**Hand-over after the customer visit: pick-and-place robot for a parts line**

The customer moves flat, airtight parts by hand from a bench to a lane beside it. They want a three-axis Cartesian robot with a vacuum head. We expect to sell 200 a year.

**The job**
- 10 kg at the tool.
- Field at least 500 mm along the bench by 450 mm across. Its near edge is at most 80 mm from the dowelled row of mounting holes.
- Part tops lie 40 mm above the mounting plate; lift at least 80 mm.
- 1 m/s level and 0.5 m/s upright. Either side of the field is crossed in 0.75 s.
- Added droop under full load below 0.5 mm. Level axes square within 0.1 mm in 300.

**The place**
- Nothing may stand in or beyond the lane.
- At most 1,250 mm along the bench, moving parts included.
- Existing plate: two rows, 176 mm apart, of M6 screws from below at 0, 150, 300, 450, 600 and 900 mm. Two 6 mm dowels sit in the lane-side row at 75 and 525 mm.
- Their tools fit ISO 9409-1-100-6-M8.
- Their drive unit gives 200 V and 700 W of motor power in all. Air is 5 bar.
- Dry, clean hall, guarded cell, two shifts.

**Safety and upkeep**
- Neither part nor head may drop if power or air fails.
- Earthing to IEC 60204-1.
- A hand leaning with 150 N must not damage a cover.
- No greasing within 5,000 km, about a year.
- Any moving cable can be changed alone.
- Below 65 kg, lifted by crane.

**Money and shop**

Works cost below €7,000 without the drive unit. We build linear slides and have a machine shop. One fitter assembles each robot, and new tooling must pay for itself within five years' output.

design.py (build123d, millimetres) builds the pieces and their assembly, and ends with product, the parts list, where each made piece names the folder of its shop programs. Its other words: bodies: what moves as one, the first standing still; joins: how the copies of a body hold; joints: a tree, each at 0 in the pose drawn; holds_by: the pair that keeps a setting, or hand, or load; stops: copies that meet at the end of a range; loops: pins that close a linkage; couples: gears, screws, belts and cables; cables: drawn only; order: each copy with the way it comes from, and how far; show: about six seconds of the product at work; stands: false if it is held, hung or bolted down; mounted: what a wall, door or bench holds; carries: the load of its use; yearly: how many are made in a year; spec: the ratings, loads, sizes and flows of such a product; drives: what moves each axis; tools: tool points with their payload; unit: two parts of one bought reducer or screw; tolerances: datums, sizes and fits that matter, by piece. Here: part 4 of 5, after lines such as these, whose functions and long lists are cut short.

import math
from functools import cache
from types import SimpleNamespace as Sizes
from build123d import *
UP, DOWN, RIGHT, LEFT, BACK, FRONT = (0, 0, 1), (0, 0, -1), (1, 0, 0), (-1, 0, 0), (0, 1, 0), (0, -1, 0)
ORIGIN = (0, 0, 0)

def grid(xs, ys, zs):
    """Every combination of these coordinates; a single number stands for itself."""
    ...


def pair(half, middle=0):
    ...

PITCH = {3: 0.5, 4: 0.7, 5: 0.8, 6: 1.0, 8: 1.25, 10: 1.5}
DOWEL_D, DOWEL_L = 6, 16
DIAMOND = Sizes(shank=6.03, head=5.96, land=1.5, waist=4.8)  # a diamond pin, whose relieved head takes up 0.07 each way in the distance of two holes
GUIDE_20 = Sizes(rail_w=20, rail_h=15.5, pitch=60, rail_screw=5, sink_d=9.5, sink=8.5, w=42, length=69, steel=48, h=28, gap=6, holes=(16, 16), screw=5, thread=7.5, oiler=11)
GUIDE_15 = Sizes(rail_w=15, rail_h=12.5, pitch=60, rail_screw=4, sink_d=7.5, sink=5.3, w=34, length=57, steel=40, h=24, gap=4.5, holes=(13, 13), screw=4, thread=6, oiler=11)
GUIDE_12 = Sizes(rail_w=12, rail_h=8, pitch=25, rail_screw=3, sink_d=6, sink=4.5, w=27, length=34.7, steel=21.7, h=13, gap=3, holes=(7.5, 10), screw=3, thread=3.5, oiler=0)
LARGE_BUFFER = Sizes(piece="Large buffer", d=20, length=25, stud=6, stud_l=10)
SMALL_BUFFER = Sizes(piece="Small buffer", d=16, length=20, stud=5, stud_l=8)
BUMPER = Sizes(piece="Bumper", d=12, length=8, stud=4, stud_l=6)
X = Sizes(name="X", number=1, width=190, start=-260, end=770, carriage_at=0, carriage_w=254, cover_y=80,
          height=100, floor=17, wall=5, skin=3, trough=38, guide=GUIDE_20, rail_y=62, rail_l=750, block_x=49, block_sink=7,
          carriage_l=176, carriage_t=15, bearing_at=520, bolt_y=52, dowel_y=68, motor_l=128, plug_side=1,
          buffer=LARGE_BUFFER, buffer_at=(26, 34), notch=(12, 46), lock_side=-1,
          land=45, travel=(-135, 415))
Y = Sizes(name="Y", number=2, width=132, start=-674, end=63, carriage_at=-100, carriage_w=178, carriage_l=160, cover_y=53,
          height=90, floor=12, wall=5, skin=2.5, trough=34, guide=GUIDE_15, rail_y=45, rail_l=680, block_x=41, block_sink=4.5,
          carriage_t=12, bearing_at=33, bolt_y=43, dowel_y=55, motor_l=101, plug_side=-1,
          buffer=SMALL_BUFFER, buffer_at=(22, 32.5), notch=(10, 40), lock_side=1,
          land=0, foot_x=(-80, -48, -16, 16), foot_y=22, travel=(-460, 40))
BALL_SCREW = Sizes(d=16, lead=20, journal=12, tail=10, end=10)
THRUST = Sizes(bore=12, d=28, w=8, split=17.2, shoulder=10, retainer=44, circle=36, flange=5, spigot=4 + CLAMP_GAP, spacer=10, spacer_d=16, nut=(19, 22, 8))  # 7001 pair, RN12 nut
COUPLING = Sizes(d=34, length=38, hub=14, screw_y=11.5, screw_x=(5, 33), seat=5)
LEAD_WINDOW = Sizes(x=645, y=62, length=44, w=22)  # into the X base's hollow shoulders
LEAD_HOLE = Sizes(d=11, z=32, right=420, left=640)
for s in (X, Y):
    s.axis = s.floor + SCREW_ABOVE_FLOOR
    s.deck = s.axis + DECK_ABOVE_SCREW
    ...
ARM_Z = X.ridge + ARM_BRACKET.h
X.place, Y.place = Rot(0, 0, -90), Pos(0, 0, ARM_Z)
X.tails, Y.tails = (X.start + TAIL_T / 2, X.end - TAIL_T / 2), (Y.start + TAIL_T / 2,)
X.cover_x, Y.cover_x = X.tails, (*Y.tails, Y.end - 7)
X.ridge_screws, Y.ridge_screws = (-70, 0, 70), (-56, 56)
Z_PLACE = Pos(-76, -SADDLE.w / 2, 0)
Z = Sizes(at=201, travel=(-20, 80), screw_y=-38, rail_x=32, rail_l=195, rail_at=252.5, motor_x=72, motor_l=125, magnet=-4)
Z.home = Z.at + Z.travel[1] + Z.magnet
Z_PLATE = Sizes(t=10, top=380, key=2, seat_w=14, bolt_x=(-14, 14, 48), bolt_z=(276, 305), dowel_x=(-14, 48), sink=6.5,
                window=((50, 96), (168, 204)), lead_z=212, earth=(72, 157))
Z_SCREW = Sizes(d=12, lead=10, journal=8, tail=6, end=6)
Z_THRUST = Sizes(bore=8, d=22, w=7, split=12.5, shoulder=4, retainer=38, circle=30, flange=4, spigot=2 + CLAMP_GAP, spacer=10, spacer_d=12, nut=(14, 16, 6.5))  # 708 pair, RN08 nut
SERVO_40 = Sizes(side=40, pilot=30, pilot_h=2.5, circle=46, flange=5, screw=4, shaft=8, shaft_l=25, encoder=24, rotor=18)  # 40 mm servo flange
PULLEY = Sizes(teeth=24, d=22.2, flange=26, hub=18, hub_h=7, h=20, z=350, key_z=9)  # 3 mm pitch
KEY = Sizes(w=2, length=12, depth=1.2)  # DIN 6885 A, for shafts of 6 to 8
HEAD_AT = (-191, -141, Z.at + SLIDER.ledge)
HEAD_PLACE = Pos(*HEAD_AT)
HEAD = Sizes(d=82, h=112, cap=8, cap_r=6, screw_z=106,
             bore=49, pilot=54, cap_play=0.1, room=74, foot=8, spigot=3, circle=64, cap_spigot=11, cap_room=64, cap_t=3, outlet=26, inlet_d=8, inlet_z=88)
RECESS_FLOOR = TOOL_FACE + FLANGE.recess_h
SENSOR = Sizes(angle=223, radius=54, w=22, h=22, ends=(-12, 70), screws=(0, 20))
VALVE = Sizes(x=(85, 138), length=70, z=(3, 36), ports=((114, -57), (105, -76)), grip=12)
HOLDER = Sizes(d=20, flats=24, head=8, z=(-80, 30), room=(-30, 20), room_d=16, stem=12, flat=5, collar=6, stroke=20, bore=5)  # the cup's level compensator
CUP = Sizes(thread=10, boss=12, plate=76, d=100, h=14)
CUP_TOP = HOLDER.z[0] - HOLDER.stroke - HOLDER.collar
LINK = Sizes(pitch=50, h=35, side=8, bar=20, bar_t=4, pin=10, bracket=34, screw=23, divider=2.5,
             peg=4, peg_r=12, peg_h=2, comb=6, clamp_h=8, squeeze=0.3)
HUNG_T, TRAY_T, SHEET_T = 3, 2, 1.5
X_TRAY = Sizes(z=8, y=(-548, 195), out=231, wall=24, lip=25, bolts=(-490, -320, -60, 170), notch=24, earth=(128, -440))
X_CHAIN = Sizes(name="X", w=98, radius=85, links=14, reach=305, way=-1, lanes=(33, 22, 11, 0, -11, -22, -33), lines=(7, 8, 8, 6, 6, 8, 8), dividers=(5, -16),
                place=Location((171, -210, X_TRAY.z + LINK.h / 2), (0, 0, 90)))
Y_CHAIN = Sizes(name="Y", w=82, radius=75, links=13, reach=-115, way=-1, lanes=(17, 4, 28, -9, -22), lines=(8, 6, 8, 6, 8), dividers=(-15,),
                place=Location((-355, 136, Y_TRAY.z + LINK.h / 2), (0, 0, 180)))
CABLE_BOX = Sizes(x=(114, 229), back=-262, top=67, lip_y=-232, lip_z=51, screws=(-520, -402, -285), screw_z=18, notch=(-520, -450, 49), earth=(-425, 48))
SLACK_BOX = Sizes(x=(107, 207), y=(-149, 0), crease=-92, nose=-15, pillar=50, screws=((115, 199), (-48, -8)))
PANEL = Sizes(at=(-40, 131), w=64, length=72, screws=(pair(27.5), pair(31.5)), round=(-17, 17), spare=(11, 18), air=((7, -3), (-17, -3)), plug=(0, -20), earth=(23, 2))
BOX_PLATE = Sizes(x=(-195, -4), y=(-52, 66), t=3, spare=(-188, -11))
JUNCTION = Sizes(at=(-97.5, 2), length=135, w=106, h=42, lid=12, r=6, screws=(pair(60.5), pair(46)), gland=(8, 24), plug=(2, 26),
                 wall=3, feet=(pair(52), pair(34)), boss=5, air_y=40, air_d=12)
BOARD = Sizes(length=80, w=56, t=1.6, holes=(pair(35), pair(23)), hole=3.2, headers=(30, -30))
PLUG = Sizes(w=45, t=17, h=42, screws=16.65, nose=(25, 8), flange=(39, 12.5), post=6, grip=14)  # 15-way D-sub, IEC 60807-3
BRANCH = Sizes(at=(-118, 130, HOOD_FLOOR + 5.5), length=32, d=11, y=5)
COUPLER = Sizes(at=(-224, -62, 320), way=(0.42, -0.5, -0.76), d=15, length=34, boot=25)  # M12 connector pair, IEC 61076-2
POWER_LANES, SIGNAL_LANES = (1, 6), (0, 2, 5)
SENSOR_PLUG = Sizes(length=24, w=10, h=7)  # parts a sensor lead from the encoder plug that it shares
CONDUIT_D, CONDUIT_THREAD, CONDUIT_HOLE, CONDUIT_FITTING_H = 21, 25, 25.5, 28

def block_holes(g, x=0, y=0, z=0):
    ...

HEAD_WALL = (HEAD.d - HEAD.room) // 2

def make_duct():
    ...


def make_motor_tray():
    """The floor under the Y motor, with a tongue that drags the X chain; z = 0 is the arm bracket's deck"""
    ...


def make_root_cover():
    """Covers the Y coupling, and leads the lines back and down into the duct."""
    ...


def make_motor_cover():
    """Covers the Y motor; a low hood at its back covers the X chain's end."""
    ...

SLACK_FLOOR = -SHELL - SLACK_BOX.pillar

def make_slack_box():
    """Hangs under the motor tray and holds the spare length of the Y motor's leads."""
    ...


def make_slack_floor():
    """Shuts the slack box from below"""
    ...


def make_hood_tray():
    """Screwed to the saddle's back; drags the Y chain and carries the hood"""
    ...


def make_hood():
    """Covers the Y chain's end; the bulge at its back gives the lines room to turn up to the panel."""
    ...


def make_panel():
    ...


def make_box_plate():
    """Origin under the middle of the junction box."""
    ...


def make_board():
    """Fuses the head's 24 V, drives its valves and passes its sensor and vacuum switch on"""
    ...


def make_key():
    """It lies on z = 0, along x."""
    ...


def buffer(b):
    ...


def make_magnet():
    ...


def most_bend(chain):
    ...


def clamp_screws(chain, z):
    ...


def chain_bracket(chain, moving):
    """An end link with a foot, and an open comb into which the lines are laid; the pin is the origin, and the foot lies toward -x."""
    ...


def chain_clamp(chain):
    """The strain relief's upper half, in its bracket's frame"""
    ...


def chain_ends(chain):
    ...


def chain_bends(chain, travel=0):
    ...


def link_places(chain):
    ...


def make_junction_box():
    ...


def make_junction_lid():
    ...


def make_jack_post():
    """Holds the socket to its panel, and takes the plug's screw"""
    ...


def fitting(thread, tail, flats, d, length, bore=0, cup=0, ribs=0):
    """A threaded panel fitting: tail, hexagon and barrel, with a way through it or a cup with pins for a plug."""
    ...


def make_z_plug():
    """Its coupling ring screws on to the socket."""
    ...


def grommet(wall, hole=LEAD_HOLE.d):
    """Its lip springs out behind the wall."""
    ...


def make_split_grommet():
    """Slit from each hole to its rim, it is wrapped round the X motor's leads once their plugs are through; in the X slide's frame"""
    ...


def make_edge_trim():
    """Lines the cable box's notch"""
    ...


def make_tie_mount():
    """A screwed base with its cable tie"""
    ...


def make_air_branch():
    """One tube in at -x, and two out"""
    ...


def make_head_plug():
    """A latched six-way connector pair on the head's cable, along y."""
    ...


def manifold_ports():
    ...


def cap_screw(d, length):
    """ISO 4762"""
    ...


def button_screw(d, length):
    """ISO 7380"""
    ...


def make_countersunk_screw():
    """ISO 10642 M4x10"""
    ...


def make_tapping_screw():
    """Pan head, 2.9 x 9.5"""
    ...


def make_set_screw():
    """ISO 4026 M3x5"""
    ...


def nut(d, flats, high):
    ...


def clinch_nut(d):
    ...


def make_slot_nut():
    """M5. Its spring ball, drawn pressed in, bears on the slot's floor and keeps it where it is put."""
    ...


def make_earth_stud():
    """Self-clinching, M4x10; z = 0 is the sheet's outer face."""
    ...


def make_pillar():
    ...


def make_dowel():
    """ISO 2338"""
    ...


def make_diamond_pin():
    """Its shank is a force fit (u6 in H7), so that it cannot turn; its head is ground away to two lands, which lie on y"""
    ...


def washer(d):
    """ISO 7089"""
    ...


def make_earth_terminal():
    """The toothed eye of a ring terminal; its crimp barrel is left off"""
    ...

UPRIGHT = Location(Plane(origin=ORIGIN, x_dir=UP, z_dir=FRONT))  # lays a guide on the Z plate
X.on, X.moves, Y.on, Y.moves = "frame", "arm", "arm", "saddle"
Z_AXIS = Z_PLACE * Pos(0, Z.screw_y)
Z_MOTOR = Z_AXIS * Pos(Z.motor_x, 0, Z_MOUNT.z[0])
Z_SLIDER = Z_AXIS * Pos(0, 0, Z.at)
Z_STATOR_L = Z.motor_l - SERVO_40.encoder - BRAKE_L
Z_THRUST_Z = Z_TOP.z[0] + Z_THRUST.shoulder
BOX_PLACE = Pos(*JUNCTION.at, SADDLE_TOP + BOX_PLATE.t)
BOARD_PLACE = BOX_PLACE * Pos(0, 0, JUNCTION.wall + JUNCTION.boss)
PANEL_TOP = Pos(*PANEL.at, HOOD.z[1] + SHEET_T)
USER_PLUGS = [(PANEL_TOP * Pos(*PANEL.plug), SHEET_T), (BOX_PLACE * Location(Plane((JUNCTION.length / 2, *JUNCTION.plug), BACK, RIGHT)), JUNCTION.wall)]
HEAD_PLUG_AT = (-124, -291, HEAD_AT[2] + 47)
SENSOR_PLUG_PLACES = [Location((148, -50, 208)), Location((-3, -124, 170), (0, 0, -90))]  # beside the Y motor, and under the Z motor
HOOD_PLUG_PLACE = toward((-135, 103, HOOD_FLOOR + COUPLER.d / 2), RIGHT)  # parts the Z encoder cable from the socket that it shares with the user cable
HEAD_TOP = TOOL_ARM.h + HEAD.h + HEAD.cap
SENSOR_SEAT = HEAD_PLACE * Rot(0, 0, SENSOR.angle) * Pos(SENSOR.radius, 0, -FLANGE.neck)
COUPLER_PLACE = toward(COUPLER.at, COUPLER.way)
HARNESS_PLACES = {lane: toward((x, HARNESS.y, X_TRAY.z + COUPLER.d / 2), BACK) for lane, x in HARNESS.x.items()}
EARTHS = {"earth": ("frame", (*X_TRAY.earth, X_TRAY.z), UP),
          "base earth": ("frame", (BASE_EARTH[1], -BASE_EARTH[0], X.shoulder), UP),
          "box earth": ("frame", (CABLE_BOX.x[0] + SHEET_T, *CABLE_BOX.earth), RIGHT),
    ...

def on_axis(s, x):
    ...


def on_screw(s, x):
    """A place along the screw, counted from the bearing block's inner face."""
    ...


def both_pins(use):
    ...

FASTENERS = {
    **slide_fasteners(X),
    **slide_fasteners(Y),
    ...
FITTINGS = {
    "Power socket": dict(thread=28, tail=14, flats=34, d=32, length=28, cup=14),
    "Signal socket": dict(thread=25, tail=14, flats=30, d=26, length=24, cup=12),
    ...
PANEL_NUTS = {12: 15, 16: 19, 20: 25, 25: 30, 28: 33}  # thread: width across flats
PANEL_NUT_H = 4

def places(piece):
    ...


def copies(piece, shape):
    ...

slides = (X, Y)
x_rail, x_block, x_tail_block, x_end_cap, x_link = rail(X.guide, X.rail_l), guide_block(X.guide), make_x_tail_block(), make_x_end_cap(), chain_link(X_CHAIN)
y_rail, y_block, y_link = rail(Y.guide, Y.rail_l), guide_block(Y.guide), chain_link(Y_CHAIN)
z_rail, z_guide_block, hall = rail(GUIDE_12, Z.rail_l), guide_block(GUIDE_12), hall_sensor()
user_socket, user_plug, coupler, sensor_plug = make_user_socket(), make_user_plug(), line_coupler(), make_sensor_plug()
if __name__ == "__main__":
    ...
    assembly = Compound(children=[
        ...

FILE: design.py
        Location() * make_duct(),  # Duct-1
        Y.place * make_motor_tray(),  # Motor tray-1
        Y.place * make_root_cover(),  # Root cover-1
        Y.place * make_motor_cover(),  # Motor cover-1
        Y.place * make_slack_box(),  # Slack box-1
        Y.place * Pos(0, 0, SLACK_FLOOR - SHEET_T) * make_slack_floor(),  # Slack floor-1
        Location() * make_hood_tray(),  # Hood tray-1
        Location() * make_hood(),  # Hood-1
        PANEL_TOP * Pos(0, 0, -SHEET_T) * make_panel(),  # Panel-1
        PANEL_TOP * Pos(*PANEL.round, 3.5) * make_z_plug(),  # Z plug-1
        BOX_PLACE * Pos(0, 0, -BOX_PLATE.t) * make_box_plate(),  # Box plate-1
        BOX_PLACE * make_junction_box(),  # Junction box-1
        BOX_PLACE * Pos(0, 0, JUNCTION.h) * make_junction_lid(),  # Junction lid-1
        BOARD_PLACE * make_board(),  # Board-1
        *[place * Pos(0, 0, -t) * user_socket for place, t in USER_PLUGS],  # User socket
        *[place * user_plug for place, _ in USER_PLUGS],  # User plug
        COUPLER_PLACE * coupler,  # Line plug-1
        *[HARNESS_PLACES[lane] * coupler for lane in POWER_LANES],  # Power harness plug
        *[place * coupler for place in (*(HARNESS_PLACES[lane] for lane in SIGNAL_LANES), HOOD_PLUG_PLACE)],  # Signal harness plug
        *[place * sensor_plug for place in SENSOR_PLUG_PLACES],  # Sensor plug
        Location(HEAD_PLUG_AT) * make_head_plug(),  # Head plug-1
        X_CHAIN.place * chain_bracket(X_CHAIN, False),  # X chain fixed end-1
        chain_ends(X_CHAIN)[1] * chain_bracket(X_CHAIN, True),  # X chain moving end-1
        *[place * x_link for place in link_places(X_CHAIN)],  # X chain link
        Y_CHAIN.place * chain_bracket(Y_CHAIN, False),  # Y chain fixed end-1
        chain_ends(Y_CHAIN)[1] * chain_bracket(Y_CHAIN, True),  # Y chain moving end-1
        *[place * y_link for place in link_places(Y_CHAIN)],  # Y chain link
        *copies("X chain clamp", chain_clamp(X_CHAIN)),  # X chain clamp
        *copies("Y chain clamp", chain_clamp(Y_CHAIN)),  # Y chain clamp
        *copies("Power socket", fitting(**FITTINGS["Power socket"])),  # Power socket
        *copies("Signal socket", fitting(**FITTINGS["Signal socket"])),  # Signal socket
        *copies("Battery gland", fitting(**FITTINGS["Battery gland"])),  # Battery gland
        *copies("Black air union", fitting(**FITTINGS["Black air union"])),  # Black air union
        *copies("Red air union", fitting(**FITTINGS["Red air union"])),  # Red air union
        *copies("Z socket", fitting(**FITTINGS["Z socket"])),  # Z socket
        *copies("Spare socket", fitting(**FITTINGS["Spare socket"])),  # Spare socket
        *copies("Box gland", fitting(**FITTINGS["Box gland"])),  # Box gland
        *copies("Conduit fitting", fitting(**FITTINGS["Conduit fitting"])),  # Conduit fitting
        *copies("Vacuum filter", fitting(**FITTINGS["Vacuum filter"])),  # Vacuum filter
        *copies("Tube fitting", fitting(**FITTINGS["Tube fitting"])),  # Tube fitting
        *copies("Release valve", fitting(**FITTINGS["Release valve"])),  # Release valve
        *copies("Vacuum switch", fitting(**FITTINGS["Vacuum switch"])),  # Vacuum switch
        *copies("Non-return valve", fitting(**FITTINGS["Non-return valve"])),  # Non-return valve

        *copies("Panel nut M12", nut(12, PANEL_NUTS[12], PANEL_NUT_H)),  # Panel nut M12
        *copies("Panel nut M16", nut(16, PANEL_NUTS[16], PANEL_NUT_H)),  # Panel nut M16
        *copies("Panel nut M20", nut(20, PANEL_NUTS[20], PANEL_NUT_H)),  # Panel nut M20
        *copies("Panel nut M25", nut(25, PANEL_NUTS[25], PANEL_NUT_H)),  # Panel nut M25
        *copies("Panel nut M28", nut(28, PANEL_NUTS[28], PANEL_NUT_H)),  # Panel nut M28
        *[place * hall for place in (*(s.place * Pos(s.home, 0, s.floor) for s in slides), Z_PLACE * Pos(0, -Z_PLATE.t, Z.home) * UPRIGHT)],  # Home sensor
        *[s.place * Pos(s.limit, 0, s.floor) * hall for s in slides],  # Limit sensor
        *copies("Magnet", make_magnet()),  # Magnet
        *copies("Large buffer", buffer(LARGE_BUFFER)),  # Large buffer
        *copies("Small buffer", buffer(SMALL_BUFFER)),  # Small buffer
        *copies("Bumper", buffer(BUMPER)),  # Bumper
        X.place * make_split_grommet(),  # Split grommet-1
        *copies("Grommet", grommet(X.wall)),  # Grommet
        *copies("Head grommet", grommet(HEAD.cap_t)),  # Head grommet
        *copies("Tube grommet", grommet(HEAD_WALL, HEAD.inlet_d)),  # Tube grommet
        *copies("Tie mount", make_tie_mount()),  # Tie mount
        *copies("Jack post", make_jack_post()),  # Jack post
        Location() * make_edge_trim(),  # Edge trim-1
        Location(BRANCH.at) * make_air_branch(),  # Air branch-1
        *copies("Dowel", make_dowel()),  # Dowel
        *copies("Diamond pin", make_diamond_pin()),  # Diamond pin
        *copies("Key", make_key()),  # Key
        *copies("Pillar", make_pillar()),  # Pillar
        *copies("Cap screw M3x10", cap_screw(3, 10)),  # Cap screw M3x10
        *copies("Cap screw M3x12", cap_screw(3, 12)),  # Cap screw M3x12
        *copies("Cap screw M3x16", cap_screw(3, 16)),  # Cap screw M3x16
        *copies("Cap screw M4x10", cap_screw(4, 10)),  # Cap screw M4x10
        *copies("Cap screw M4x12", cap_screw(4, 12)),  # Cap screw M4x12
        *copies("Cap screw M4x16", cap_screw(4, 16)),  # Cap screw M4x16
        *copies("Cap screw M4x20", cap_screw(4, 20)),  # Cap screw M4x20
        *copies("Cap screw M5x6", cap_screw(5, 6)),  # Cap screw M5x6
        *copies("Cap screw M5x12", cap_screw(5, 12)),  # Cap screw M5x12
        *copies("Cap screw M5x16", cap_screw(5, 16)),  # Cap screw M5x16
        *copies("Cap screw M5x20", cap_screw(5, 20)),  # Cap screw M5x20
        *copies("Cap screw M5x25", cap_screw(5, 25)),  # Cap screw M5x25
        *copies("Cap screw M5x50", cap_screw(5, 50)),  # Cap screw M5x50
        *copies("Cap screw M5x55", cap_screw(5, 55)),  # Cap screw M5x55
        *copies("Cap screw M5x80", cap_screw(5, 80)),  # Cap screw M5x80
        *copies("Cap screw M6x16", cap_screw(6, 16)),  # Cap screw M6x16
        *copies("Cap screw M6x20", cap_screw(6, 20)),  # Cap screw M6x20
        *copies("Cap screw M6x40", cap_screw(6, 40)),  # Cap screw M6x40
        *copies("Cap screw M8x25", cap_screw(8, 25)),  # Cap screw M8x25
        *copies("Lid screw", cap_screw(4, 16)),  # Lid screw
        *copies("Bright screw", cap_screw(4, 25)),  # Bright screw
        *copies("Button screw M3x6", button_screw(3, 6)),  # Button screw M3x6
        *copies("Button screw M4x6", button_screw(4, 6)),  # Button screw M4x6
        *copies("Button screw M4x8", button_screw(4, 8)),  # Button screw M4x8
        *copies("Button screw M4x10", button_screw(4, 10)),  # Button screw M4x10
        *copies("Button screw M5x10", button_screw(5, 10)),  # Button screw M5x10
        *copies("Countersunk screw", make_countersunk_screw()),  # Countersunk screw
        *copies("Tapping screw", make_tapping_screw()),  # Tapping screw
        *copies("Set screw", make_set_screw()),  # Set screw
        *copies("Slot nut", make_slot_nut()),  # Slot nut
        *copies("Clinch nut M4", clinch_nut(4)),  # Clinch nut M4
        *copies("Clinch nut M5", clinch_nut(5)),  # Clinch nut M5
        *copies("Nut M4", nut(4, 7, 3.2)),  # Nut M4
        *copies("Earth stud", make_earth_stud()),  # Earth stud
        *copies("Earth terminal", make_earth_terminal()),  # Earth terminal
        *copies("Washer M4", washer(4)),  # Washer M4
        *copies("Washer M5", washer(5)),  # Washer M5
    ])


# ---- The product
def named(*uses):
    """The copies that serve these uses."""
    counts, found = {}, {}
    for use, (piece, _, spots) in FASTENERS.items():
        found[use] = [f"{piece}-{counts.get(piece, 0) + k + 1}" for k in range(len(spots))]
        counts[piece] = counts.get(piece, 0) + len(spots)
    return [copy for use in uses for copy in found[use]]


def carried(body):
    return named(*(use for use, (_, on, _) in FASTENERS.items() if on == body))


def numbered(piece, count, first=1):
    return [f"{piece}-{first + k}" for k in range(count)]


def each(*pieces, number=1):
    return [f"{piece}-{number}" for piece in pieces]


def point(place, at=ORIGIN):
    return [round(v, 3) for v in (place * Pos(*at)).position]


def heading(place, way=UP):
    return [round(v, 4) for v in ((place * Pos(*way)).position - place.position).normalized()]


def made(material, finish, *names):
    return {name: {"folder": name.lower().replace(" ", "_"), "material": material, "finish": finish} for name in names}


def bought(name, material, finish, grams, threads=()):
    return {"bought": name, "material": material, "finish": finish, "grams": grams, **({"threads": list(threads)} if threads else {})}


def threads(male, d, points, way, length, pitch=None):
    return [{"male": male, "d": d, "pitch": pitch or PITCH[d], "from": list(p), "to": list(Vector(p) + Vector(way) * length)} for p in points]


def guide_pieces(axis, g, name, rail_grams, block_grams):
    return {f"{axis} rail": bought(name, "steel", "steel", rail_grams),
            f"{axis} guide block": bought(name, "steel", "steel", block_grams, threads(False, g.screw, block_holes(g, z=g.h), DOWN, g.thread))}


def screw_pieces(axis, name, grams, nut_grams, journal, seat_at, length):
    return {f"{axis} ball screw": bought(name, "steel", "steel", grams, threads(True, journal, [(0, 0, seat_at - 2)], UP, length, 1)),
            f"{axis} ball nut": bought(name, "steel", "steel", nut_grams)}


def motor_pieces(axis, name, stator, rotor, feedback):
    return {f"{axis} motor stator": bought(name, "steel", "black paint", stator), f"{axis} motor rotor": bought(name, "steel", "steel", rotor),
            f"{axis} encoder": bought(name, "PBT-GF30", "#8c1f1a plastic", feedback)}


def fitting_piece(piece, name, material, finish, grams, pitch, more=()):
    f = FITTINGS[piece]
    return {piece: bought(name, material, finish, grams, [*threads(True, f["thread"], [ORIGIN], DOWN, f["tail"], pitch), *more])}


def chain_pieces(chain, grams):
    n, name = chain.name, f"energy chain, pitch {LINK.pitch}, {chain.w} wide, R{chain.radius}, with snap-open bars and clamping end brackets"
    piece = lambda grams, threads=(): bought(name, "PA6-GF30", "#2e2f31 plastic", grams, threads)
    return {f"{n} chain link": piece(grams), f"{n} chain clamp": {**piece(5), "bought": f"strain relief bar, {chain.w} wide"},
            **{f"{n} chain {end} end": piece(grams, threads(False, 3, clamp_screws(chain, 0), DOWN, 10)) for end in ("fixed", "moving")}}


def slide_fixed(s):
    n = s.name
    return [*each(f"{n} base", f"{n} cover", f"{n} bearing block", f"{n} motor stator", f"{n} encoder"), *numbered(f"{n} end cap", len(s.tails)),
            *numbered(f"{n} tail block", len(s.tails)), *numbered(f"{n} rail", 2), *numbered("Thrust bearing outer ring", 2, 2 * s.number - 1),
            *each("Motor bracket", "Retainer", "Tail bearing outer ring", "Home sensor", "Limit sensor", number=s.number)]


def slide_turning(s):
    return [*each(f"{s.name} ball screw", f"{s.name} motor rotor"), *numbered("Thrust bearing inner ring", 2, 2 * s.number - 1),
            *each("Coupling", "Spacer", "Locknut", "Tail bearing inner ring", "Tail clip", number=s.number), *carried(f"{s.name} screw")]


def slide_moving(s):
    return [*each(f"{s.name} carriage", f"{s.name} ball nut"), *numbered(f"{s.name} guide block", 4), f"Nut bracket-{s.number}"]


def chain_joints(chain, body):
    most = most_bend(chain)
    return [{"name": f"{chain.name} chain pin {k + 1}", "type": "hinge", "on": f"{chain.name} link {k}" if k else body, "moves": f"{chain.name} link {k + 1}",
             "at": point(place), "axis": heading(place, FRONT), "range": [round(-bend - 0.5 * (k > 0), 1), round(most - bend + 0.5, 1)], "limp": True}
            for k, (place, bend) in enumerate(zip(link_places(chain), chain_bends(chain)))]


def chain_loop(chain, body):
    return {"between": [f"{chain.name} link {chain.links}", body], "at": point(chain.place, (chain.reach, 0, 2 * chain.radius)), "axis": heading(chain.place, BACK)}


# ---- Order of assembly
def put(names, way=UP, travel=120):
    return {"put": [names] if isinstance(names, str) else names, "from": list(way), "travel": travel}


def fit(*uses, travel=60):
    """A step for each use of a fastener: it comes in along its own axis."""
    return [put(named(use), heading(FASTENERS[use][2][0]), travel) for use in uses]


def group(name, first, steps, way=UP, travel=150):
    return [{"group": name, "steps": [{"put": [first] if isinstance(first, str) else first}, *steps]}, put(f"@{name}", way, travel)]


def rings(bearing, number):
    return each(f"{bearing} inner ring", f"{bearing} outer ring", number=number)


def slid_in(use, way, travel):
    return [put(copy, way, travel) for copy in named(use)]


def slide_steps(s):
    n, k, motor_end, tail_end = s.name, s.number, heading(s.place, RIGHT), heading(s.place, LEFT)
    drive = [put(f"Nut bracket-{k}", tail_end, 900), *fit(f"{n} nut", f"{n} magnet"),
             put(f"{n} bearing block-1", motor_end), put(rings("Thrust bearing", 2 * k - 1), motor_end), put(rings("Thrust bearing", 2 * k), motor_end),
             put(f"Retainer-{k}", motor_end), *fit(f"{n} retainer"), put(f"Spacer-{k}", motor_end), put(f"Locknut-{k}", motor_end),
             put(f"Coupling-{k}", motor_end), put(f"Motor bracket-{k}", motor_end), put(each(f"{n} motor stator", f"{n} motor rotor", f"{n} encoder"), motor_end),
             *fit(f"{n} motor", travel=220), *fit(f"{n} coupling", f"{n} motor buffers"),
             put(rings("Tail bearing", k), tail_end), put(f"Tail clip-{k}"), put(f"{n} tail block-1", tail_end), *fit(f"{n} tail buffers")]
    return [put(numbered(f"{n} rail", 2)), *fit(f"{n} rails"), *(put(f"{n} guide block-{block}", tail_end, 700) for block in (2, 1, 4, 3)),
            put(each("Home sensor", "Limit sensor", number=k)), *fit(f"{n} sensor", *both_pins(f"{n} wing")),
            *group(f"{n} drive", each(f"{n} ball screw", f"{n} ball nut"), drive), *([put("X tail block-2")] if s is X else []), *fit(f"{n} wings"),
            put(f"{n} carriage-1"), *fit(f"{n} blocks", f"{n} nut bracket", *both_pins(f"{n} ridge")), put(f"{n} cover-1"), *fit(f"{n} cover")]


def chain_steps(chain):
    """Each link's cheeks are sprung open over the pins of the one before."""
    n = chain.name
    return [put(f"{n} chain fixed end-1", UP, 40), put(f"{n} chain moving end-1", UP, 40), *fit(f"{n} fixed end", f"{n} moving end"),
            *({"put": [link], "in_place": "opened"} for link in numbered(f"{n} chain link", chain.links)),
            *fit(*(f"{n} {end} clamp{screws}" for end in ("fixed", "moving") for screws in ("", " screws")), travel=30)]


def earthed(use):
    """The clinch nut or stud, if there is one, then the ring terminal and its screw or nut."""
    first = [put(named(f"{use} stud"), heading(FASTENERS[use][2][0], DOWN), 30)] if f"{use} stud" in FASTENERS else fit(f"{use} nuts") if f"{use} nuts" in FASTENERS else []
    return [*first, *fit(f"{use} terminal", use, travel=30)]


ORDER = [
    {"put": ["X base-1"]}, *fit("right grommet", "left grommet"), put("Split grommet-1", RIGHT), *earthed("base earth"), *slid_in("X tray nuts", BACK, 850), *slid_in("battery nuts", BACK, 1000),
    *slide_steps(X), put("X end cap-1", BACK), put("X end cap-2", FRONT), *fit("X cap 1", "X cap 2"),
    *group("battery", "Battery-1", [put("Battery plug-1", RIGHT, 30)], LEFT), *fit("battery"),
    *group("X tray", "X tray-1", [*earthed("earth"), *fit("X fixed end nuts", "power socket", "power socket nut", "signal socket", "signal socket nut",
                                                         "battery gland", "battery gland nut", "black inlet", "black inlet nut", "red inlet", "red inlet nut")], RIGHT), *fit("X tray"),
    put("Arm bracket-1"), *fit("arm bracket", "deck pivot"), put("Y base-1"), *fit("Y feet", "deck dowel"), *slid_in("Y tray nuts", LEFT, 560),
    *group("motor tray", "Motor tray-1", [*fit("X moving end nuts", "root cover nuts", "motor cover nuts", "cover end nuts"), *earthed("arm earth"), *earthed("arm bond"),
                                          put("Slack box-1", DOWN), *fit("pillars", "slack box"), put("Slack floor-1", DOWN), *fit("slack floor")]), *fit("motor tray"),
    *slide_steps(Y), put("Y end cap-1", LEFT), *fit("Y cap 1"), *chain_steps(X_CHAIN), put("Saddle-1"), *fit("saddle", travel=40),
    put(named("tie mounts"), DOWN, 30), *fit("ties", travel=30),
    *fit(*both_pins("Z plate")), put("Z plate-1", FRONT), *fit("Z plate"), *earthed("Z earth"),
    put(numbered("Z rail", 2), FRONT), *fit("Z rails"), put(numbered("Z guide block", 2), UP, 220), put(numbered("Z guide block", 2, 3), UP, 180),
    put("Home sensor-3", FRONT), *fit("Z sensor"),
    *group("Z drive", each("Z ball screw", "Z ball nut"), [
        put("Z slider-1", UP, 220), *fit("Z nut", "Z magnet"), *group("Z top", "Z top block-1", fit("Z motor buffers")),
        put(rings("Z thrust bearing", 1)), put(rings("Z thrust bearing", 2)), put("Z retainer-1"), *fit("Z retainer"), put("Z spacer-1"), put("Z locknut-1"),
        *fit("Z screw key"), put("Screw pulley-1"), *fit("Z screw pulley"),
        put(rings("Z tail bearing", 1), DOWN), put("Z tail clip-1", LEFT), *group("Z foot", "Z bottom block-1", fit("Z tail buffers"), DOWN)], FRONT),
    *fit("Z floor", "Z top block", "Z blocks"),
    *group("Z motor", each("Z motor stator", "Z motor rotor", "Z brake", "Z encoder"),
           [*fit("Z rotor key"), put("Z motor plate-1"), *fit("Z motor", travel=150), put("Motor pulley-1"), *fit("Z rotor pulley")], FRONT),
    {"put": ["Belt-1"], "in_place": "wound"},  # the endless belt is laid round the pulleys with the motor slid toward the screw
    *fit("tension washers", "tension"), put("Belt guard-1"), *fit("belt guard"), put("Sensor plug-2", FRONT),
    *group("Z lid", "Z lid-1", fit("cover conduit", "cover conduit nut")), *fit("Z lid"),
    *group("Y tray", "Y tray-1", [*fit("Y fixed end nuts"), *earthed("Y tray earth")], BACK), *fit("Y tray"),
    *group("hood tray", "Hood tray-1", [*fit("Y moving end nuts", "hood front nuts", "hood back nuts"), *earthed("saddle earth")], BACK), *fit("hood tray"), *chain_steps(Y_CHAIN),
    put("Sensor plug-1"), put("Root cover-1", UP, 200), *fit("root cover"), put("Motor cover-1"), *fit("motor cover", "cover end"),
    {"group": "duct", "steps": [{"put": ["Duct-1"]}, *fit("duct nuts"), *earthed("duct earth")]}, {"put": ["@duct"], "path": [[0, 0, 50], [0, 150, 0]]}, *fit("duct"),
    put([*numbered("Power harness plug", 2), *numbered("Signal harness plug", 3)]),
    *group("cable box", "Cable box-1", [*fit("cable box nuts"), *earthed("box earth"), put("Edge trim-1", DOWN, 60)]), *fit("cable box"),
    put("Air branch-1"), put("Signal harness plug-4"),
    *group("hood", "Hood-1", [*group("panel", "Panel-1", [*earthed("panel earth"), put("User socket-1", DOWN), *fit(
        "user socket 1", "black outlet", "black outlet nut", "red outlet", "red outlet nut", "Z socket", "Z socket nut", "spare socket", "spare socket nut")]), *fit("panel")]),
    *fit("hood front", "hood back"),
    *group("box plate", "Box plate-1", fit("plate washer", "plate screw", "plate nut")),
    *group("junction box", "Junction box-1", [put("User socket-2", LEFT, 30), *fit("user socket 2", "box gland", "box gland nut", travel=30), put("Board-1"), *fit("board")]),
    *fit("junction box"), put("Junction lid-1"), *fit("lid"), put("User plug-1"), put("User plug-2", RIGHT), *fit("user plug 1", "user plug 2"), put("Z plug-1"),
    *group("head", "Tool arm-1", [
        *fit("filter", "tube fitting", "arm screw"),
        *group("flange", "Tool flange-1", [put("Work sensor-1"), *fit("work sensor"), put(each("Cup holder", "Cup plunger"), DOWN), *fit("holder nut", travel=80),
                                           put("Vacuum manifold-1"), *fit("release valve", "vacuum switch", "non-return valve"), put(each("Cup plate", "Suction cup"), DOWN)], DOWN),
        put("Head body-1"), *fit("tool flange", travel=180), *fit("tube grommet", travel=15), *group("head cap", "Head cap-1", fit("head conduit", "head conduit nut", "head grommet")),
        *fit("head cap 1", "head cap 2")], FRONT, 200),
    *fit("tool arm"), put("Vacuum valve-1", FRONT), *fit("valve", travel=90),
    {"put": ["Z cover-1"], "path": [[40, 0, 0], [0, 0, 280]]}, *fit("Z cover front", "Z cover side"), put("Z side cover-1", UP, 280), *fit("Z side cover front", "Z side cover side", travel=15),
    put("Line plug-1"), put("Head plug-1"),
]


# ---- Cables and tubes: each is a list of (body, point, direction)
def run(body, *stations):
    return [[body, list(at), heading(Location(), way)] for at, way in stations]


def through_chain(chain, lane, first, last):
    y, end = chain.lanes[lane], chain_ends(chain)[1]
    return [[first, point(chain.place, (-LINK.bracket, y, 0)), heading(chain.place, RIGHT)],
            *([f"{chain.name} link {k + 1}", point(place, (LINK.pitch / 2, y, 0)), heading(place, RIGHT)] for k, place in enumerate(link_places(chain))),
            [last, point(end, (-LINK.bracket, y, 0)), heading(end, LEFT)]]


def socket_back(spot, piece):
    return (spot[0], X_TRAY.y[0] + FITTINGS[piece]["tail"], spot[1]), BACK


def lane_x(lane):
    return X_CHAIN.place.position.X - X_CHAIN.lanes[lane]


def coupler_end(place, way, beyond=0):
    return point(place, (0, 0, way * (COUPLER.length / 2 + beyond)))


def sensor_plug_end(number, way):
    return point(SENSOR_PLUG_PLACES[number - 1], (way * SENSOR_PLUG.length / 2, 0, 0))


def socket_tail(lane, spot, piece):
    """From the socket panel to the harness plug of a lane"""
    return run("frame", socket_back(spot, piece), (coupler_end(HARNESS_PLACES[lane], -1), BACK))


def from_harness(lane):
    return run("frame", (coupler_end(HARNESS_PLACES[lane], 1), BACK))


def from_inlet(lane, spot, piece):
    return run("frame", socket_back(spot, piece), ((lane_x(lane) - 7 * (lane - 4), -420, 28), BACK))


def to_saddle(x_lane, y_lane):
    """Through both chains into the hood"""
    x, k, y = lane_x(x_lane), x_lane - 2, (109, 116, 101, 124, 133)[y_lane]
    return [*through_chain(X_CHAIN, x_lane, "frame", "arm"),
            *run("arm", ((x - 27, 36, 196 + 2.5 * k), (-1, 0, k / 10)), ((114, 36, 197 + 10 * k), LEFT), ((88, 64, 197 + 10 * k), BACK), ((88, y, 165), DOWN),
                 ((56, y, 128), LEFT), ((15, y, 128), LEFT)), *through_chain(Y_CHAIN, y_lane, "arm", "saddle")]


def to_panel(outlet, tail, z=266):
    """Along the hood's floor and up to the back of a fitting"""
    end = point(PANEL_TOP, (*outlet, -tail))
    return run("saddle", ((end[0] - end[2] + z, end[1], z), RIGHT), (end, UP))


def branch_port(side):
    """The air branch's inlet (0), or one of its outlets."""
    return run("saddle", (point(Pos(*BRANCH.at), (BRANCH.length / 2 * (1 if side else -1), side * BRANCH.y, 0)), RIGHT))


def to_y_motor(k, plug_x):
    """Through the X chain, under the Y motor, round the slack box and up to the motor's plug"""
    x, middle, radius = lane_x(k), sum(SLACK_BOX.x) / 2, 35 - 9 * k
    return [*from_harness(k), *through_chain(X_CHAIN, k, "frame", "arm"),
            *run("arm", ((x, 22, 184), FRONT), ((x, -8, 184), FRONT), ((x - 2, -40, 166), (-0.15, -1, -1.4)), ((middle - radius, -100, 134), FRONT),
                 ((middle, -100 - radius, 134), RIGHT), ((middle + radius, -100, 134), BACK), ((185 - 11 * k, -43, 180), UP), ((plug_x, -38, ARM_Z + Y.axis + 6), UP))]


def to_x_motor(spot, piece, hole, x, *last):
    """Across into the X base, along its hollow shoulder and up to the motor's plug"""
    return run("frame", socket_back(spot, piece), ((108, -hole, LEAD_HOLE.z), LEFT), ((88, -hole, LEAD_HOLE.z), LEFT), ((x, x - hole - 90, 29), (0, -1, -0.15)),
               ((x, -598, 22), FRONT), ((x, 6 - LEAD_WINDOW.x, 43), (0, -1, 1)), *last)


def behind_z(y, z, x, high):
    """Through the ties under the saddle, down the back of the Z plate and in through its window at x and high"""
    return run("saddle", ((-178, y, z + 1), RIGHT), ((-149, y, z), RIGHT), ((-102, y, z), RIGHT), ((x - 40, -81, high + 18), (1, 0, -0.9)), ((x, -95, high), (1, -0.8, 0)))


def through_gland(across, up):
    x, y, z = point(places("Box gland")[0])
    return [((x + FITTINGS["Box gland"]["tail"], y + across, z + up), LEFT), ((x - FITTINGS["Box gland"]["length"], y + across, z + up), LEFT)]


def conduit_way(shift):
    """The arch from the Z lid to the head."""
    (x0, y0, z0), (x1, y1, z1) = (point(place, (0, 0, CONDUIT_FITTING_H)) for place in places("Conduit fitting"))
    return [*run("saddle", ((x0, y0 + shift, z0), UP), ((-68, -134 + shift, 520), (-1, 0, 0.15))), *run("head", ((-163, -139 + shift, 472), (-0.7, -0.05, -1)), ((x1, y1 + shift, z1), DOWN))]


def in_head(shift):
    """The place in the head's body where the leads of its valve and switch join the head cable."""
    return run("head", ((HEAD_AT[0] - 4, HEAD_AT[1] + shift, HEAD_AT[2] + HEAD_TOP - 40), DOWN))


def to_head(shift):
    """Up the Z case's back corner, over the belt guard and through the conduit"""
    x0, y0, z0 = point(places("Conduit fitting")[0])
    return [*run("saddle", ((25, -106 + shift, 215), UP), ((25, -106 + shift, 355), UP), ((14, -118 + shift, 380), (-1, -1.1, 0.5)), ((x0, y0 + shift, z0 - 2), UP)),
            *conduit_way(shift), *on_head(((0, shift, HEAD_TOP - 10), DOWN)), *in_head(shift)]


def out_of_head(shift):
    """Round a loop in the head's body and out of its cap"""
    return on_head(((11, shift, HEAD_TOP - 55), RIGHT), ((HEAD.outlet, shift, HEAD_TOP - 40), UP), ((HEAD.outlet, shift, HEAD_TOP + 3), UP))


def on_head(*stations):
    """Stations given in the head's frame."""
    return run("head", *((point(HEAD_PLACE, at), way) for at, way in stations))


def tip(piece):
    return point(places(piece)[0], (0, 0, FITTINGS[piece]["length"]))


def from_head_plug(across, drop):
    """Out of the head plug's far half, and back beneath it."""
    x, y, z = HEAD_PLUG_AT
    return run("head", ((x + across, y - 16, z + 3), FRONT), ((x + across, y - 16 - drop / 2, z + 3 - drop / 2), DOWN), ((x + across, y - 16, z + 3 - drop), BACK),
               ((x + across, y + 12, z + 3 - drop), BACK))


def cable(d, finish, *parts):
    return {"d": d, "finish": finish, "through": [station for part in parts for station in part]}


def terminal(use, way, side):
    """Where a wire that runs this way ends on a ring terminal (side -1) or starts from it (side 1)."""
    _, at, face = EARTHS[use]
    return tuple(Vector(at) + Vector(way) * 4 * side + Vector(face) * 2), way


def earth_wire(use, way, *stations):
    """An earth core or a bonding wire, to a ring terminal"""
    return cable(3, EARTH, run(EARTHS[use][0], *stations, terminal(use, way, -1)))


GREY, BLACK, BLUE, RED, MILKY, EARTH = "#b4b6bc plastic", "black rubber", "#2f6fd0 plastic", "#c8381e plastic", "#eeeeea plastic", "#7fae2a plastic"
LOOP_Z = CABLE_BOX.top + 2.5
HEAD_OUTLET = point(FASTENERS["head grommet"][2][0], (0, 0, 3))
BUNDLE = [((-155, -170, 372), (0.4, -1, 0)), ((-142, -201, 343), (0.2, -0.4, -1)), ((-128, -227, 277), (0.15, -0.6, -1)), ((HEAD_PLUG_AT[0], HEAD_PLUG_AT[1] + 16, HEAD_PLUG_AT[2]), FRONT)]
VALVE_PORTS = [point(HEAD_PLACE, (*spot, VALVE.z[1] + 7)) for spot in VALVE.ports]
SENSOR_PLACE = SENSOR_SEAT * Pos(0, SENSOR.ends[1] + 8, SENSOR.h / 2)
Z_ENCODER_PLUG, Z_MOTOR_PLUG = (point(Z_MOTOR, (SERVO_40.side / 2 + 6, -2, -down)) for down in (Z.motor_l - 5, Z_STATOR_L - 6))


def traverse(start, end, seconds):
    count, steps = round(42 * seconds), []
    for k in range(1, count + 1):
        share = (1 - math.cos(math.pi * k / count)) / 2
        move = {chain.name: round(a + (b - a) * share, 2) for chain, a, b in zip((X_CHAIN, Y_CHAIN), start, end)}
        for chain in (X_CHAIN, Y_CHAIN):
            for pin, (now, drawn) in enumerate(zip(chain_bends(chain, move[chain.name]), chain_bends(chain))):
                move[f"{chain.name} chain pin {pin + 1}"] = round(now - drawn, 3)
        steps.append({"move": move, "seconds": round(seconds / count, 4), "steady": True})
    return steps


def dip(seconds=0.45):
    return [{"move": {"Z": height}, "seconds": seconds} for height in Z.travel]


REST, PICK, PLACE = (0, 0), (X.travel[0], Y.travel[1]), (X.travel[1], Y.travel[0])
Z_SERVO = "AC servo motor 100 W 200 V 3000 rpm, 40 mm flange, with 24 V holding brake of 0.6 N m and absolute encoder"
SUCTION_CUP = "flat suction cup 100, NBR on a plate with an M10 thread and a strainer"
COMPENSATOR = "level compensator M20 x 1.5, stroke 20, non-rotating, with inner spring of 10 to 25 N"
POWER_PAIR = "M12 power connector pair, M-coded (IEC 61076-2-111), 5 and earth, 630 V 8 A"
FINE_PITCH = {12: 1, 16: 1, 20: 1.5, 25: 1.5, 28: 1.5}

product = {
    "name": "Cantilever Cartesian robot",
    "yearly": 200,
    "pieces": {
        **made("aluminium 6063-T6", "anodised aluminium", "X base", "Y base"),
        **made("aluminium 6063-T6", "white paint", "X cover", "Y cover"),
        **made("aluminium 6061-T6", "white paint", "X end cap", "Y end cap"),
        **made("aluminium 6061-T6", "anodised aluminium", "X tail block", "Y tail block", "X bearing block", "Y bearing block", "Nut bracket", "Motor bracket",
               "Z plate", "Z bottom block", "Z top block", "Z motor plate", "Z slider", "Tool arm", "Tool flange"),
        **made("aluminium 6061-T6", "#41597f paint", "X carriage", "Y carriage", "Saddle"),
        **made("aluminium A356", "#3f5cc4 paint", "Arm bracket"),
        **made("aluminium 6061-T6", "#f7f6e8 paint", "Head body", "Head cap"),
        **made("steel C45", "blackened steel", "Retainer", "Spacer", "Z retainer", "Z spacer"),
        **made("mild steel S235", "#c6c7bf paint", "X tray", "Motor tray", "Hood tray"),
        **made("steel DC01", "#c6c7bf paint", "Cable box"),
        **made("steel DC01", "#a4a5a5 paint", "Duct"),
        **made("steel DC01", "zinc steel", "Panel"),
        **made("aluminium 5052-H32", "anodised aluminium", "Y tray", "Belt guard"),
        **made("aluminium 5052-H32", "#f2f2f4 paint", "Box plate", "Slack floor"),
        **made("ABS V0", "#cfcfc9 plastic", "Root cover", "Motor cover", "Slack box", "Hood"),
        **made("aluminium 5052-H32", "#fbfbf2 paint", "Z cover", "Z side cover", "Z lid"),
        **made("FR4", "green plastic", "Board"),
        **guide_pieces("X", GUIDE_20, "linear ball guide size 20, rail 750 with two blocks and oil cartridges", 1560, 240),
        **guide_pieces("Y", GUIDE_15, "linear ball guide size 15, rail 680 with two blocks and oil cartridges", 850, 150),
        **guide_pieces("Z", GUIDE_12, "miniature linear ball guide MGN12C, rail 195 with two blocks", 127, 34),
        **screw_pieces("X", "ground ball screw 16 x 20, stroke 550, with flanged nut and oil cartridge", 1260, 230, BALL_SCREW.journal, THRUST.shoulder + 2 * THRUST.w + THRUST.spacer, 11),
        **screw_pieces("Y", "ground ball screw 16 x 20, stroke 500, with flanged nut and oil cartridge", 1150, 230, BALL_SCREW.journal, THRUST.shoulder + 2 * THRUST.w + THRUST.spacer, 11),
        **screw_pieces("Z", "ground ball screw 12 x 10, stroke 100, with flanged nut", 175, 140, Z_SCREW.journal, Z_THRUST_Z + 2 * Z_THRUST.w + Z_THRUST.spacer, 9),
        **motor_pieces("X", "AC servo motor 400 W 200 V 3000 rpm, 60 mm flange, with absolute encoder", 1010, 380, 90),
        **motor_pieces("Y", "AC servo motor 200 W 200 V 3000 rpm, 60 mm flange, with absolute encoder", 620, 260, 90),
        **motor_pieces("Z", Z_SERVO, 500, 120, 60),
        "Z brake": bought(Z_SERVO, "steel", "dark grey paint", 200),
        "Coupling": bought("disc coupling 34 x 38, clamp hubs 10 and 14, 6 N m", "aluminium", "aluminium", 75,
                           threads(False, 4, grid(COUPLING.screw_x, COUPLING.screw_y, -0.5), DOWN, 9)),
        # Each bearing is drawn as its two rings, without balls and cage
        "Thrust bearing inner ring": bought("angular contact ball bearing 7001, 12 x 28 x 8", "steel", "steel", 7),
        "Thrust bearing outer ring": bought("angular contact ball bearing 7001, 12 x 28 x 8", "steel", "steel", 15),
        "Z thrust bearing inner ring": bought("angular contact ball bearing 708, 8 x 22 x 7", "steel", "steel", 4),
        "Z thrust bearing outer ring": bought("angular contact ball bearing 708, 8 x 22 x 7", "steel", "steel", 8),
        **{f"Tail bearing {ring} ring": bought("sealed ball bearing 6000-2RS, 10 x 26 x 8", "steel", "steel", grams) for ring, grams in (("inner", 6), ("outer", 13))},
        **{f"Z tail bearing {ring} ring": bought("sealed ball bearing 626-2RS, 6 x 19 x 6", "steel", "steel", grams) for ring, grams in (("inner", 2), ("outer", 6))},
        **{piece: bought(f"support unit locknut RN{b.bore:02}, M{b.bore} x 1, with set screw and brass pad", "steel", "blackened steel", grams,
                         threads(False, b.bore, [ORIGIN], UP, b.nut[2], 1)) for piece, b, grams in (("Locknut", THRUST, 14), ("Z locknut", Z_THRUST, 7))},
        "Tail clip": {"bought": "DIN6799 7"},
        "Z tail clip": {"bought": "DIN6799 4"},
        **{piece: bought(f"timing pulley 3GT for a 9 mm belt, 24 teeth, bore {bore} with keyway", "aluminium", "aluminium", 16,
                         threads(False, 3, [(0, -PULLEY.hub / 2, PULLEY.hub_h / 2)], BACK, (PULLEY.hub - bore) / 2))
           for piece, bore in (("Screw pulley", Z_SCREW.end), ("Motor pulley", SERVO_40.shaft))},
        "Key": bought(f"parallel key DIN 6885 A {KEY.w} x {KEY.w} x {KEY.length}", "steel", "steel", 0.4),
        "Belt": bought("timing belt 216-3GT-9", "rubber", "black rubber", 5),
        # The buffers are polyurethane on a steel stud
        **{b.piece: bought(f"polyurethane buffer {b.d} x {b.length}, 90 Shore A, on an M{b.stud} stud", "rubber", "#c9892b plastic", grams, threads(True, b.stud, [ORIGIN], DOWN, b.stud_l))
           for b, grams in ((LARGE_BUFFER, 13), (SMALL_BUFFER, 7), (BUMPER, 2))},
        **{piece: bought("Hall sensor 24 V 10 mA, normally closed, opens at 10 mT", "PBT-GF30", "black plastic", 4) for piece in ("Home sensor", "Limit sensor")},
        "Magnet": {"bought": "MAGNET 6x3"},
        **chain_pieces(X_CHAIN, 52),
        **chain_pieces(Y_CHAIN, 48),
        "Battery": bought("encoder backup battery pack 3.6 V NiMH, fused, in its case", "ABS", "black plastic", 480),
        "Battery plug": bought("keyed battery plug, 2-way", "PA6", "white plastic", 1),
        "Junction box": bought("ABS enclosure 135 x 106 x 54, base with cut-outs and brass inserts", "ABS", "#f8f8ea plastic", 112,
                               threads(False, 4, grid(*JUNCTION.screws, JUNCTION.h), DOWN, 12) + threads(False, 3, grid(*BOARD.holes, JUNCTION.wall + JUNCTION.boss), DOWN, 6)),
        "Junction lid": bought("ABS enclosure 135 x 106 x 54, lid", "ABS", "#f8f8ea plastic", 59),
        "User socket": bought("D-sub panel socket, 15-way, 3 A", "PBT-GF30", "dark grey plastic", 12, threads(False, 3, grid(pair(PLUG.screws), 0, 0), DOWN, 3)),
        "User plug": bought("D-sub plug with hood, 15-way, 3 A", "ABS", "#8b8fa0 plastic", 28),
        "Z plug": bought("M12 power plug, M-coded, 5 and earth, 630 V 8 A", "PA6", "black plastic", 20, threads(False, 12, [ORIGIN], UP, 10, 1)),
        "Line plug": bought(POWER_PAIR, "brass", "#e4e4dc paint", 24),
        "Power harness plug": bought(POWER_PAIR + ", black", "PA6", "black plastic", 30),
        "Signal harness plug": bought("M12 signal connector pair, A-coded, 12-way, 30 V 1.5 A", "PA6", "dark grey plastic", 30),
        "Head plug": bought("latched in-line plug, 6-way, 3 A", "PA6", "white plastic", 7),
        "Sensor plug": bought("latched in-line connector pair, 4-way, 1 A", "PA6", "white plastic", 2),
        "Vacuum valve": bought("vacuum ejector with normally open solenoid valve 24 V 1 W", "PBT-GF30", "#eeeed8 plastic", 150),
        "Work sensor": bought("photoelectric work sensor 24 V 30 mA", "ABS", "#2b2b2e plastic", 55),
        "Cup holder": bought(COMPENSATOR, "aluminium", "aluminium", 65,
                             threads(True, HOLDER.d, [(0, 0, RECESS_FLOOR)], UP, HOLDER.z[1] - RECESS_FLOOR, 1.5) + threads(False, CUP.thread, [(0, 0, HOLDER.z[1])], DOWN, 10)),
        "Cup plunger": bought(COMPENSATOR, "steel", "steel", 70, threads(True, CUP.thread, [(0, 0, CUP_TOP)], DOWN, CUP.boss - 1)),
        "Vacuum manifold": bought("distributor block, M10 to three M5, with sealed threads", "aluminium", "aluminium", 24,
                                  threads(True, CUP.thread, [ORIGIN], DOWN, 8) + threads(False, 5, manifold_ports(), DOWN, 7)),
        "Cup plate": bought(SUCTION_CUP, "aluminium", "aluminium", 62, threads(False, CUP.thread, [ORIGIN], DOWN, CUP.boss)),
        "Suction cup": bought(SUCTION_CUP, "rubber NBR", "black rubber", 36),
        **fitting_piece("Release valve", "2/2 solenoid vent valve M5, normally closed, 24 V 1 W", "brass", "black paint", 22, 0.8),
        **fitting_piece("Vacuum switch", "vacuum switch M5, 24 V 10 mA, set to -65 kPa", "PBT-GF30", "dark grey plastic", 8, 0.8),
        **fitting_piece("Non-return valve", "vacuum non-return valve M5, for 4 mm tube", "brass", "nickel", 8, 0.8),
        **fitting_piece("Power socket", "circular keyed panel connector, 19-way, 500 V 13 A", "aluminium", "#5c6048 paint", 55, 1.5),
        **fitting_piece("Signal socket", "circular keyed panel connector, 55-way, 3 A", "aluminium", "steel", 40, 1.5),
        **fitting_piece("Battery gland", "cable gland M12 x 1", "PA6", "black plastic", 4, 1),
        **fitting_piece("Black air union", "self-sealing push-in bulkhead union for 6 mm tube, black", "PBT-GF30", "black plastic", 8, 1),
        **fitting_piece("Red air union", "self-sealing push-in bulkhead union for 6 mm tube, red", "PBT-GF30", "#b8382a plastic", 8, 1),
        **fitting_piece("Z socket", "M12 power socket, M-coded, 5 and earth, 630 V 8 A, M16 mounting thread", "PA6", "black plastic", 12, 1, threads(True, 12, [(0, 0, 3.5)], UP, 8.5, 1)),
        **fitting_piece("Spare socket", "blanking plug M16", "aluminium", "#e9ebf0 paint", 12, 1),
        **fitting_piece("Box gland", "cable gland M20 x 1.5 with three-hole seal", "PA6", "#303030 plastic", 14, 1.5),
        **fitting_piece("Conduit fitting", "conduit gland M25 x 1.5", "PA6", "black plastic", 20, 1.5),
        **fitting_piece("Vacuum filter", "vacuum filter M10 with thread sealant, for 4 mm tube", "PA6", "black plastic", 9, 1.5),
        **fitting_piece("Tube fitting", "push-in fitting M5 with gasket, for 4 mm tube", "brass", "nickel", 5, 0.8),
        **{f"Panel nut M{d}": bought(f"panel nut M{d} x {pitch}", "brass", "nickel", round(0.033 * (0.866 * PANEL_NUTS[d] ** 2 - 0.785 * d ** 2), 1),
                                      threads(False, d, [ORIGIN], UP, PANEL_NUT_H, pitch)) for d, pitch in FINE_PITCH.items()},
        **{piece: bought(f"rubber grommet {hole} x {hole - 2} for a wall of {wall}", "rubber", "black rubber", 1)
           for piece, hole, wall in (("Grommet", LEAD_HOLE.d, X.wall), ("Head grommet", LEAD_HOLE.d, HEAD.cap_t), ("Tube grommet", HEAD.inlet_d, HEAD_WALL))},
        "Edge trim": bought("clip-on edge trim for 1.5 mm sheet", "PVC", "black plastic", 3),
        "Split grommet": bought("split rubber grommet 44 x 13 for two cables, for a wall of 5", "rubber", "black rubber", 4),
        "Tie mount": bought("cable tie with screw mount", "PA6", "black plastic", 2),
        "Air branch": bought("push-in Y connector, 6 mm tube to 6 and 4", "PBT-GF30", "black plastic", 4),
        "Jack post": bought("connector jack post M3, 6 high", "brass", "nickel", 1, threads(True, 3, [ORIGIN], DOWN, 6) + threads(False, 3, [(0, 0, PLUG.post)], DOWN, PLUG.post - 1)),
        "Pillar": bought("hexagon spacer M3 x 50, tapped at both ends", "brass", "nickel", 10,
                         threads(False, 3, [ORIGIN], UP, 9) + threads(False, 3, [(0, 0, SLACK_BOX.pillar)], DOWN, 9)),
        "Dowel": {"bought": f"ISO2338 {DOWEL_D}x{DOWEL_L}"},
        "Diamond pin": bought(f"diamond locating pin {DOWEL_D} x {DOWEL_L}, hardened, shank u6, head {DIAMOND.head}", "steel", "steel", 3),
        **{piece: {"bought": piece.replace("Cap screw", "ISO4762").replace("Button screw", "ISO7380"), "finish": "blackened steel"}
           for piece, _, _ in FASTENERS.values() if piece.startswith(("Cap screw", "Button screw"))},
        "Lid screw": {"bought": "ISO4762 M4x16", "finish": "brass"},
        "Bright screw": {"bought": "ISO4762 M4x25", "finish": "zinc steel"},
        "Countersunk screw": {"bought": "ISO10642 M4x10", "finish": "blackened steel"},
        "Tapping screw": {"bought": "TAPPING 2.9x9.5", "finish": "brass"},
        "Set screw": {"bought": "ISO4026 M3x5"},
        "Slot nut": bought("T-slot nut M5 with spring ball", "steel", "zinc steel", 3.5, threads(False, 5, [ORIGIN], UP, 4)),
        "Clinch nut M4": {"bought": "CLINCH M4"},
        "Clinch nut M5": {"bought": "CLINCH M5"},
        "Nut M4": {"bought": "ISO4032 M4"},
        "Washer M4": {"bought": "ISO7089 M4"},
        "Washer M5": {"bought": "ISO7089 M5"},
        "Earth stud": {"bought": "STUD M4x10"},
        "Earth terminal": bought("earthing ring terminal M4 whose eye is a toothed lock washer", "phosphor bronze", "nickel", 0.25),
    },

    "bodies": {
        # The line plug, the sensor plugs and the head plug hang in their cables, and the harness plugs and the air branch lie in theirs; each is listed with the link that it moves with
        "frame": slide_fixed(X),
        "X screw": slide_turning(X),
        "arm": [*slide_moving(X), *slide_fixed(Y), *carried("arm"), "Sensor plug-1",
                *each("Arm bracket", "Y tray", "Duct", "Motor tray", "Root cover", "Motor cover", "Slack box", "Slack floor", "X chain moving end", "Y chain fixed end")],
        "Y screw": slide_turning(Y),
        "saddle": [*slide_moving(Y), *carried("saddle"), *numbered("Z rail", 2), *numbered("Z thrust bearing outer ring", 2), *numbered("User socket", 2),
                   *numbered("User plug", 2), "Home sensor-3", "Sensor plug-2", "Signal harness plug-4",
                   *each("Saddle", "Z plate", "Z cover", "Z side cover", "Z lid", "Z bottom block", "Z top block", "Z retainer", "Z tail bearing outer ring", "Z motor plate",
                         "Z motor stator", "Z brake", "Z encoder", "Belt", "Belt guard", "Hood tray", "Hood", "Panel", "Z plug", "Line plug", "Air branch", "Box plate",
                         "Junction box", "Junction lid", "Board", "Y chain moving end")],
        "Z screw": [*each("Z ball screw", "Z spacer", "Z locknut", "Z tail bearing inner ring", "Z tail clip", "Screw pulley"), *numbered("Z thrust bearing inner ring", 2),
                    *carried("Z screw")],
        "Z rotor": ["Z motor rotor-1", "Motor pulley-1", *carried("Z rotor")],
        "head": [*each("Z slider", "Z ball nut", "Tool arm", "Head body", "Head cap", "Tool flange", "Vacuum valve", "Work sensor", "Cup holder", "Vacuum manifold", "Head plug"),
                 *numbered("Z guide block", 4), *carried("head")],
        "cup": each("Cup plunger", "Cup plate", "Suction cup"),
        **{f"{chain.name} link {k + 1}": [f"{chain.name} chain link-{k + 1}"] for chain in (X_CHAIN, Y_CHAIN) for k in range(chain.links)},
    },
    "joins": [
        # The round dowels are a drive fit (m6 in H7) and the clinch nuts and studs are swaged into their sheet; all are drawn at their holes' size
        *([copy, f"{host}-1", "press"] for host, uses in {
            "X base": both_pins("X wing"), "Y base": both_pins("Y wing"), "X carriage": both_pins("X ridge"), "Y carriage": both_pins("Y ridge"),
            "Arm bracket": ("deck pivot", "deck dowel"), "Saddle": both_pins("Z plate"), "X tray": ("X fixed end nuts", "earth nuts"), "Panel": ("panel earth stud",),
            "Cable box": ("cable box nuts", "box earth stud"), "Y tray": ("Y fixed end nuts", "Y tray earth nuts"), "Duct": ("duct nuts", "duct earth stud"),
            "Motor tray": ("X moving end nuts", "root cover nuts", "motor cover nuts", "cover end nuts", "arm earth nuts", "arm bond nuts"),
            "Hood tray": ("Y moving end nuts", "hood front nuts", "hood back nuts", "saddle earth nuts")}.items() for copy in named(*uses)),
        *([*named(f"{axis} magnet"), host, "glue"] for axis, host in (("X", "Nut bracket-1"), ("Y", "Nut bracket-2"), ("Z", "Z slider-1"))),
        *([f"Coupling-{s.number}", f"{s.name} {piece}-1", "clamp"] for s in (X, Y) for piece in ("ball screw", "motor rotor")),
        # The tail journals are ground to k5, and drawn at their nominal size
        *([f"Tail bearing inner ring-{s.number}", f"{s.name} ball screw-1", "press"] for s in (X, Y)),
        ["Z tail bearing inner ring-1", "Z ball screw-1", "press"],
        *([copy, "X base-1", "snap"] for copy in (*named("right grommet", "left grommet"), "Split grommet-1")),
        [*named("head grommet"), "Head cap-1", "snap"],
        [*named("tube grommet"), "Head body-1", "snap"],
        ["Edge trim-1", "Cable box-1", "clamp"],
        ["Suction cup-1", "Cup plate-1", "glue"],  # it is bought vulcanised on to its plate
    ],
    "joints": [
        *(joint for s in (X, Y) for joint in (
            {"name": s.name, "type": "slide", "on": s.on, "moves": s.moves, "at": point(on_axis(s, s.carriage_at)), "axis": heading(s.place, RIGHT), "range": list(s.travel)},
            {"name": f"{s.name} screw", "type": "hinge", "on": s.on, "moves": f"{s.name} screw", "at": point(on_screw(s, THRUST.shoulder + THRUST.w)), "axis": heading(s.place, RIGHT)})),
        {"name": "Z", "type": "slide", "on": "saddle", "moves": "head", "at": point(Z_SLIDER), "axis": UP, "range": list(Z.travel)},
        {"name": "Z screw", "type": "hinge", "on": "saddle", "moves": "Z screw", "at": point(Z_AXIS, (0, 0, Z_THRUST_Z + Z_THRUST.w)), "axis": UP},
        {"name": "Z rotor", "type": "hinge", "on": "saddle", "moves": "Z rotor", "at": point(Z_MOTOR), "axis": UP},
        {"name": "cup", "type": "slide", "on": "head", "moves": "cup", "at": point(HEAD_PLACE, (0, 0, HOLDER.z[0])), "axis": UP, "range": [0, HOLDER.stroke], "holds_by": "load"},
        *chain_joints(X_CHAIN, "frame"),
        *chain_joints(Y_CHAIN, "arm"),
    ],
    "stops": [{"joint": "cup", "at": at, "between": each("Cup plunger", "Cup holder")} for at in (0, HOLDER.stroke)],
    "loops": [chain_loop(X_CHAIN, "arm"), chain_loop(Y_CHAIN, "saddle")],
    "couples": [
        *({"follows": f"{axis} screw", "drive": axis, "ratio": -360 / screw.lead, "between": each(f"{axis} ball screw", f"{axis} ball nut"), "unit": True}
          for axis, screw in (("X", BALL_SCREW), ("Y", BALL_SCREW), ("Z", Z_SCREW))),
        {"follows": "Z rotor", "drive": "Z screw", "between": each("Motor pulley", "Screw pulley"), "belt": "Belt-1"},
    ],
    "drives": [
        {"joint": "X", "by": each("X motor stator", "X motor rotor"), "rated": 355, "peak": 1075, "speed": 1000},
        {"joint": "Y", "by": each("Y motor stator", "Y motor rotor"), "rated": 180, "peak": 540, "speed": 1000},
        {"joint": "Z", "by": each("Z motor stator", "Z motor rotor"), "rated": 175, "peak": 520, "speed": 500, "brake": True},
    ],
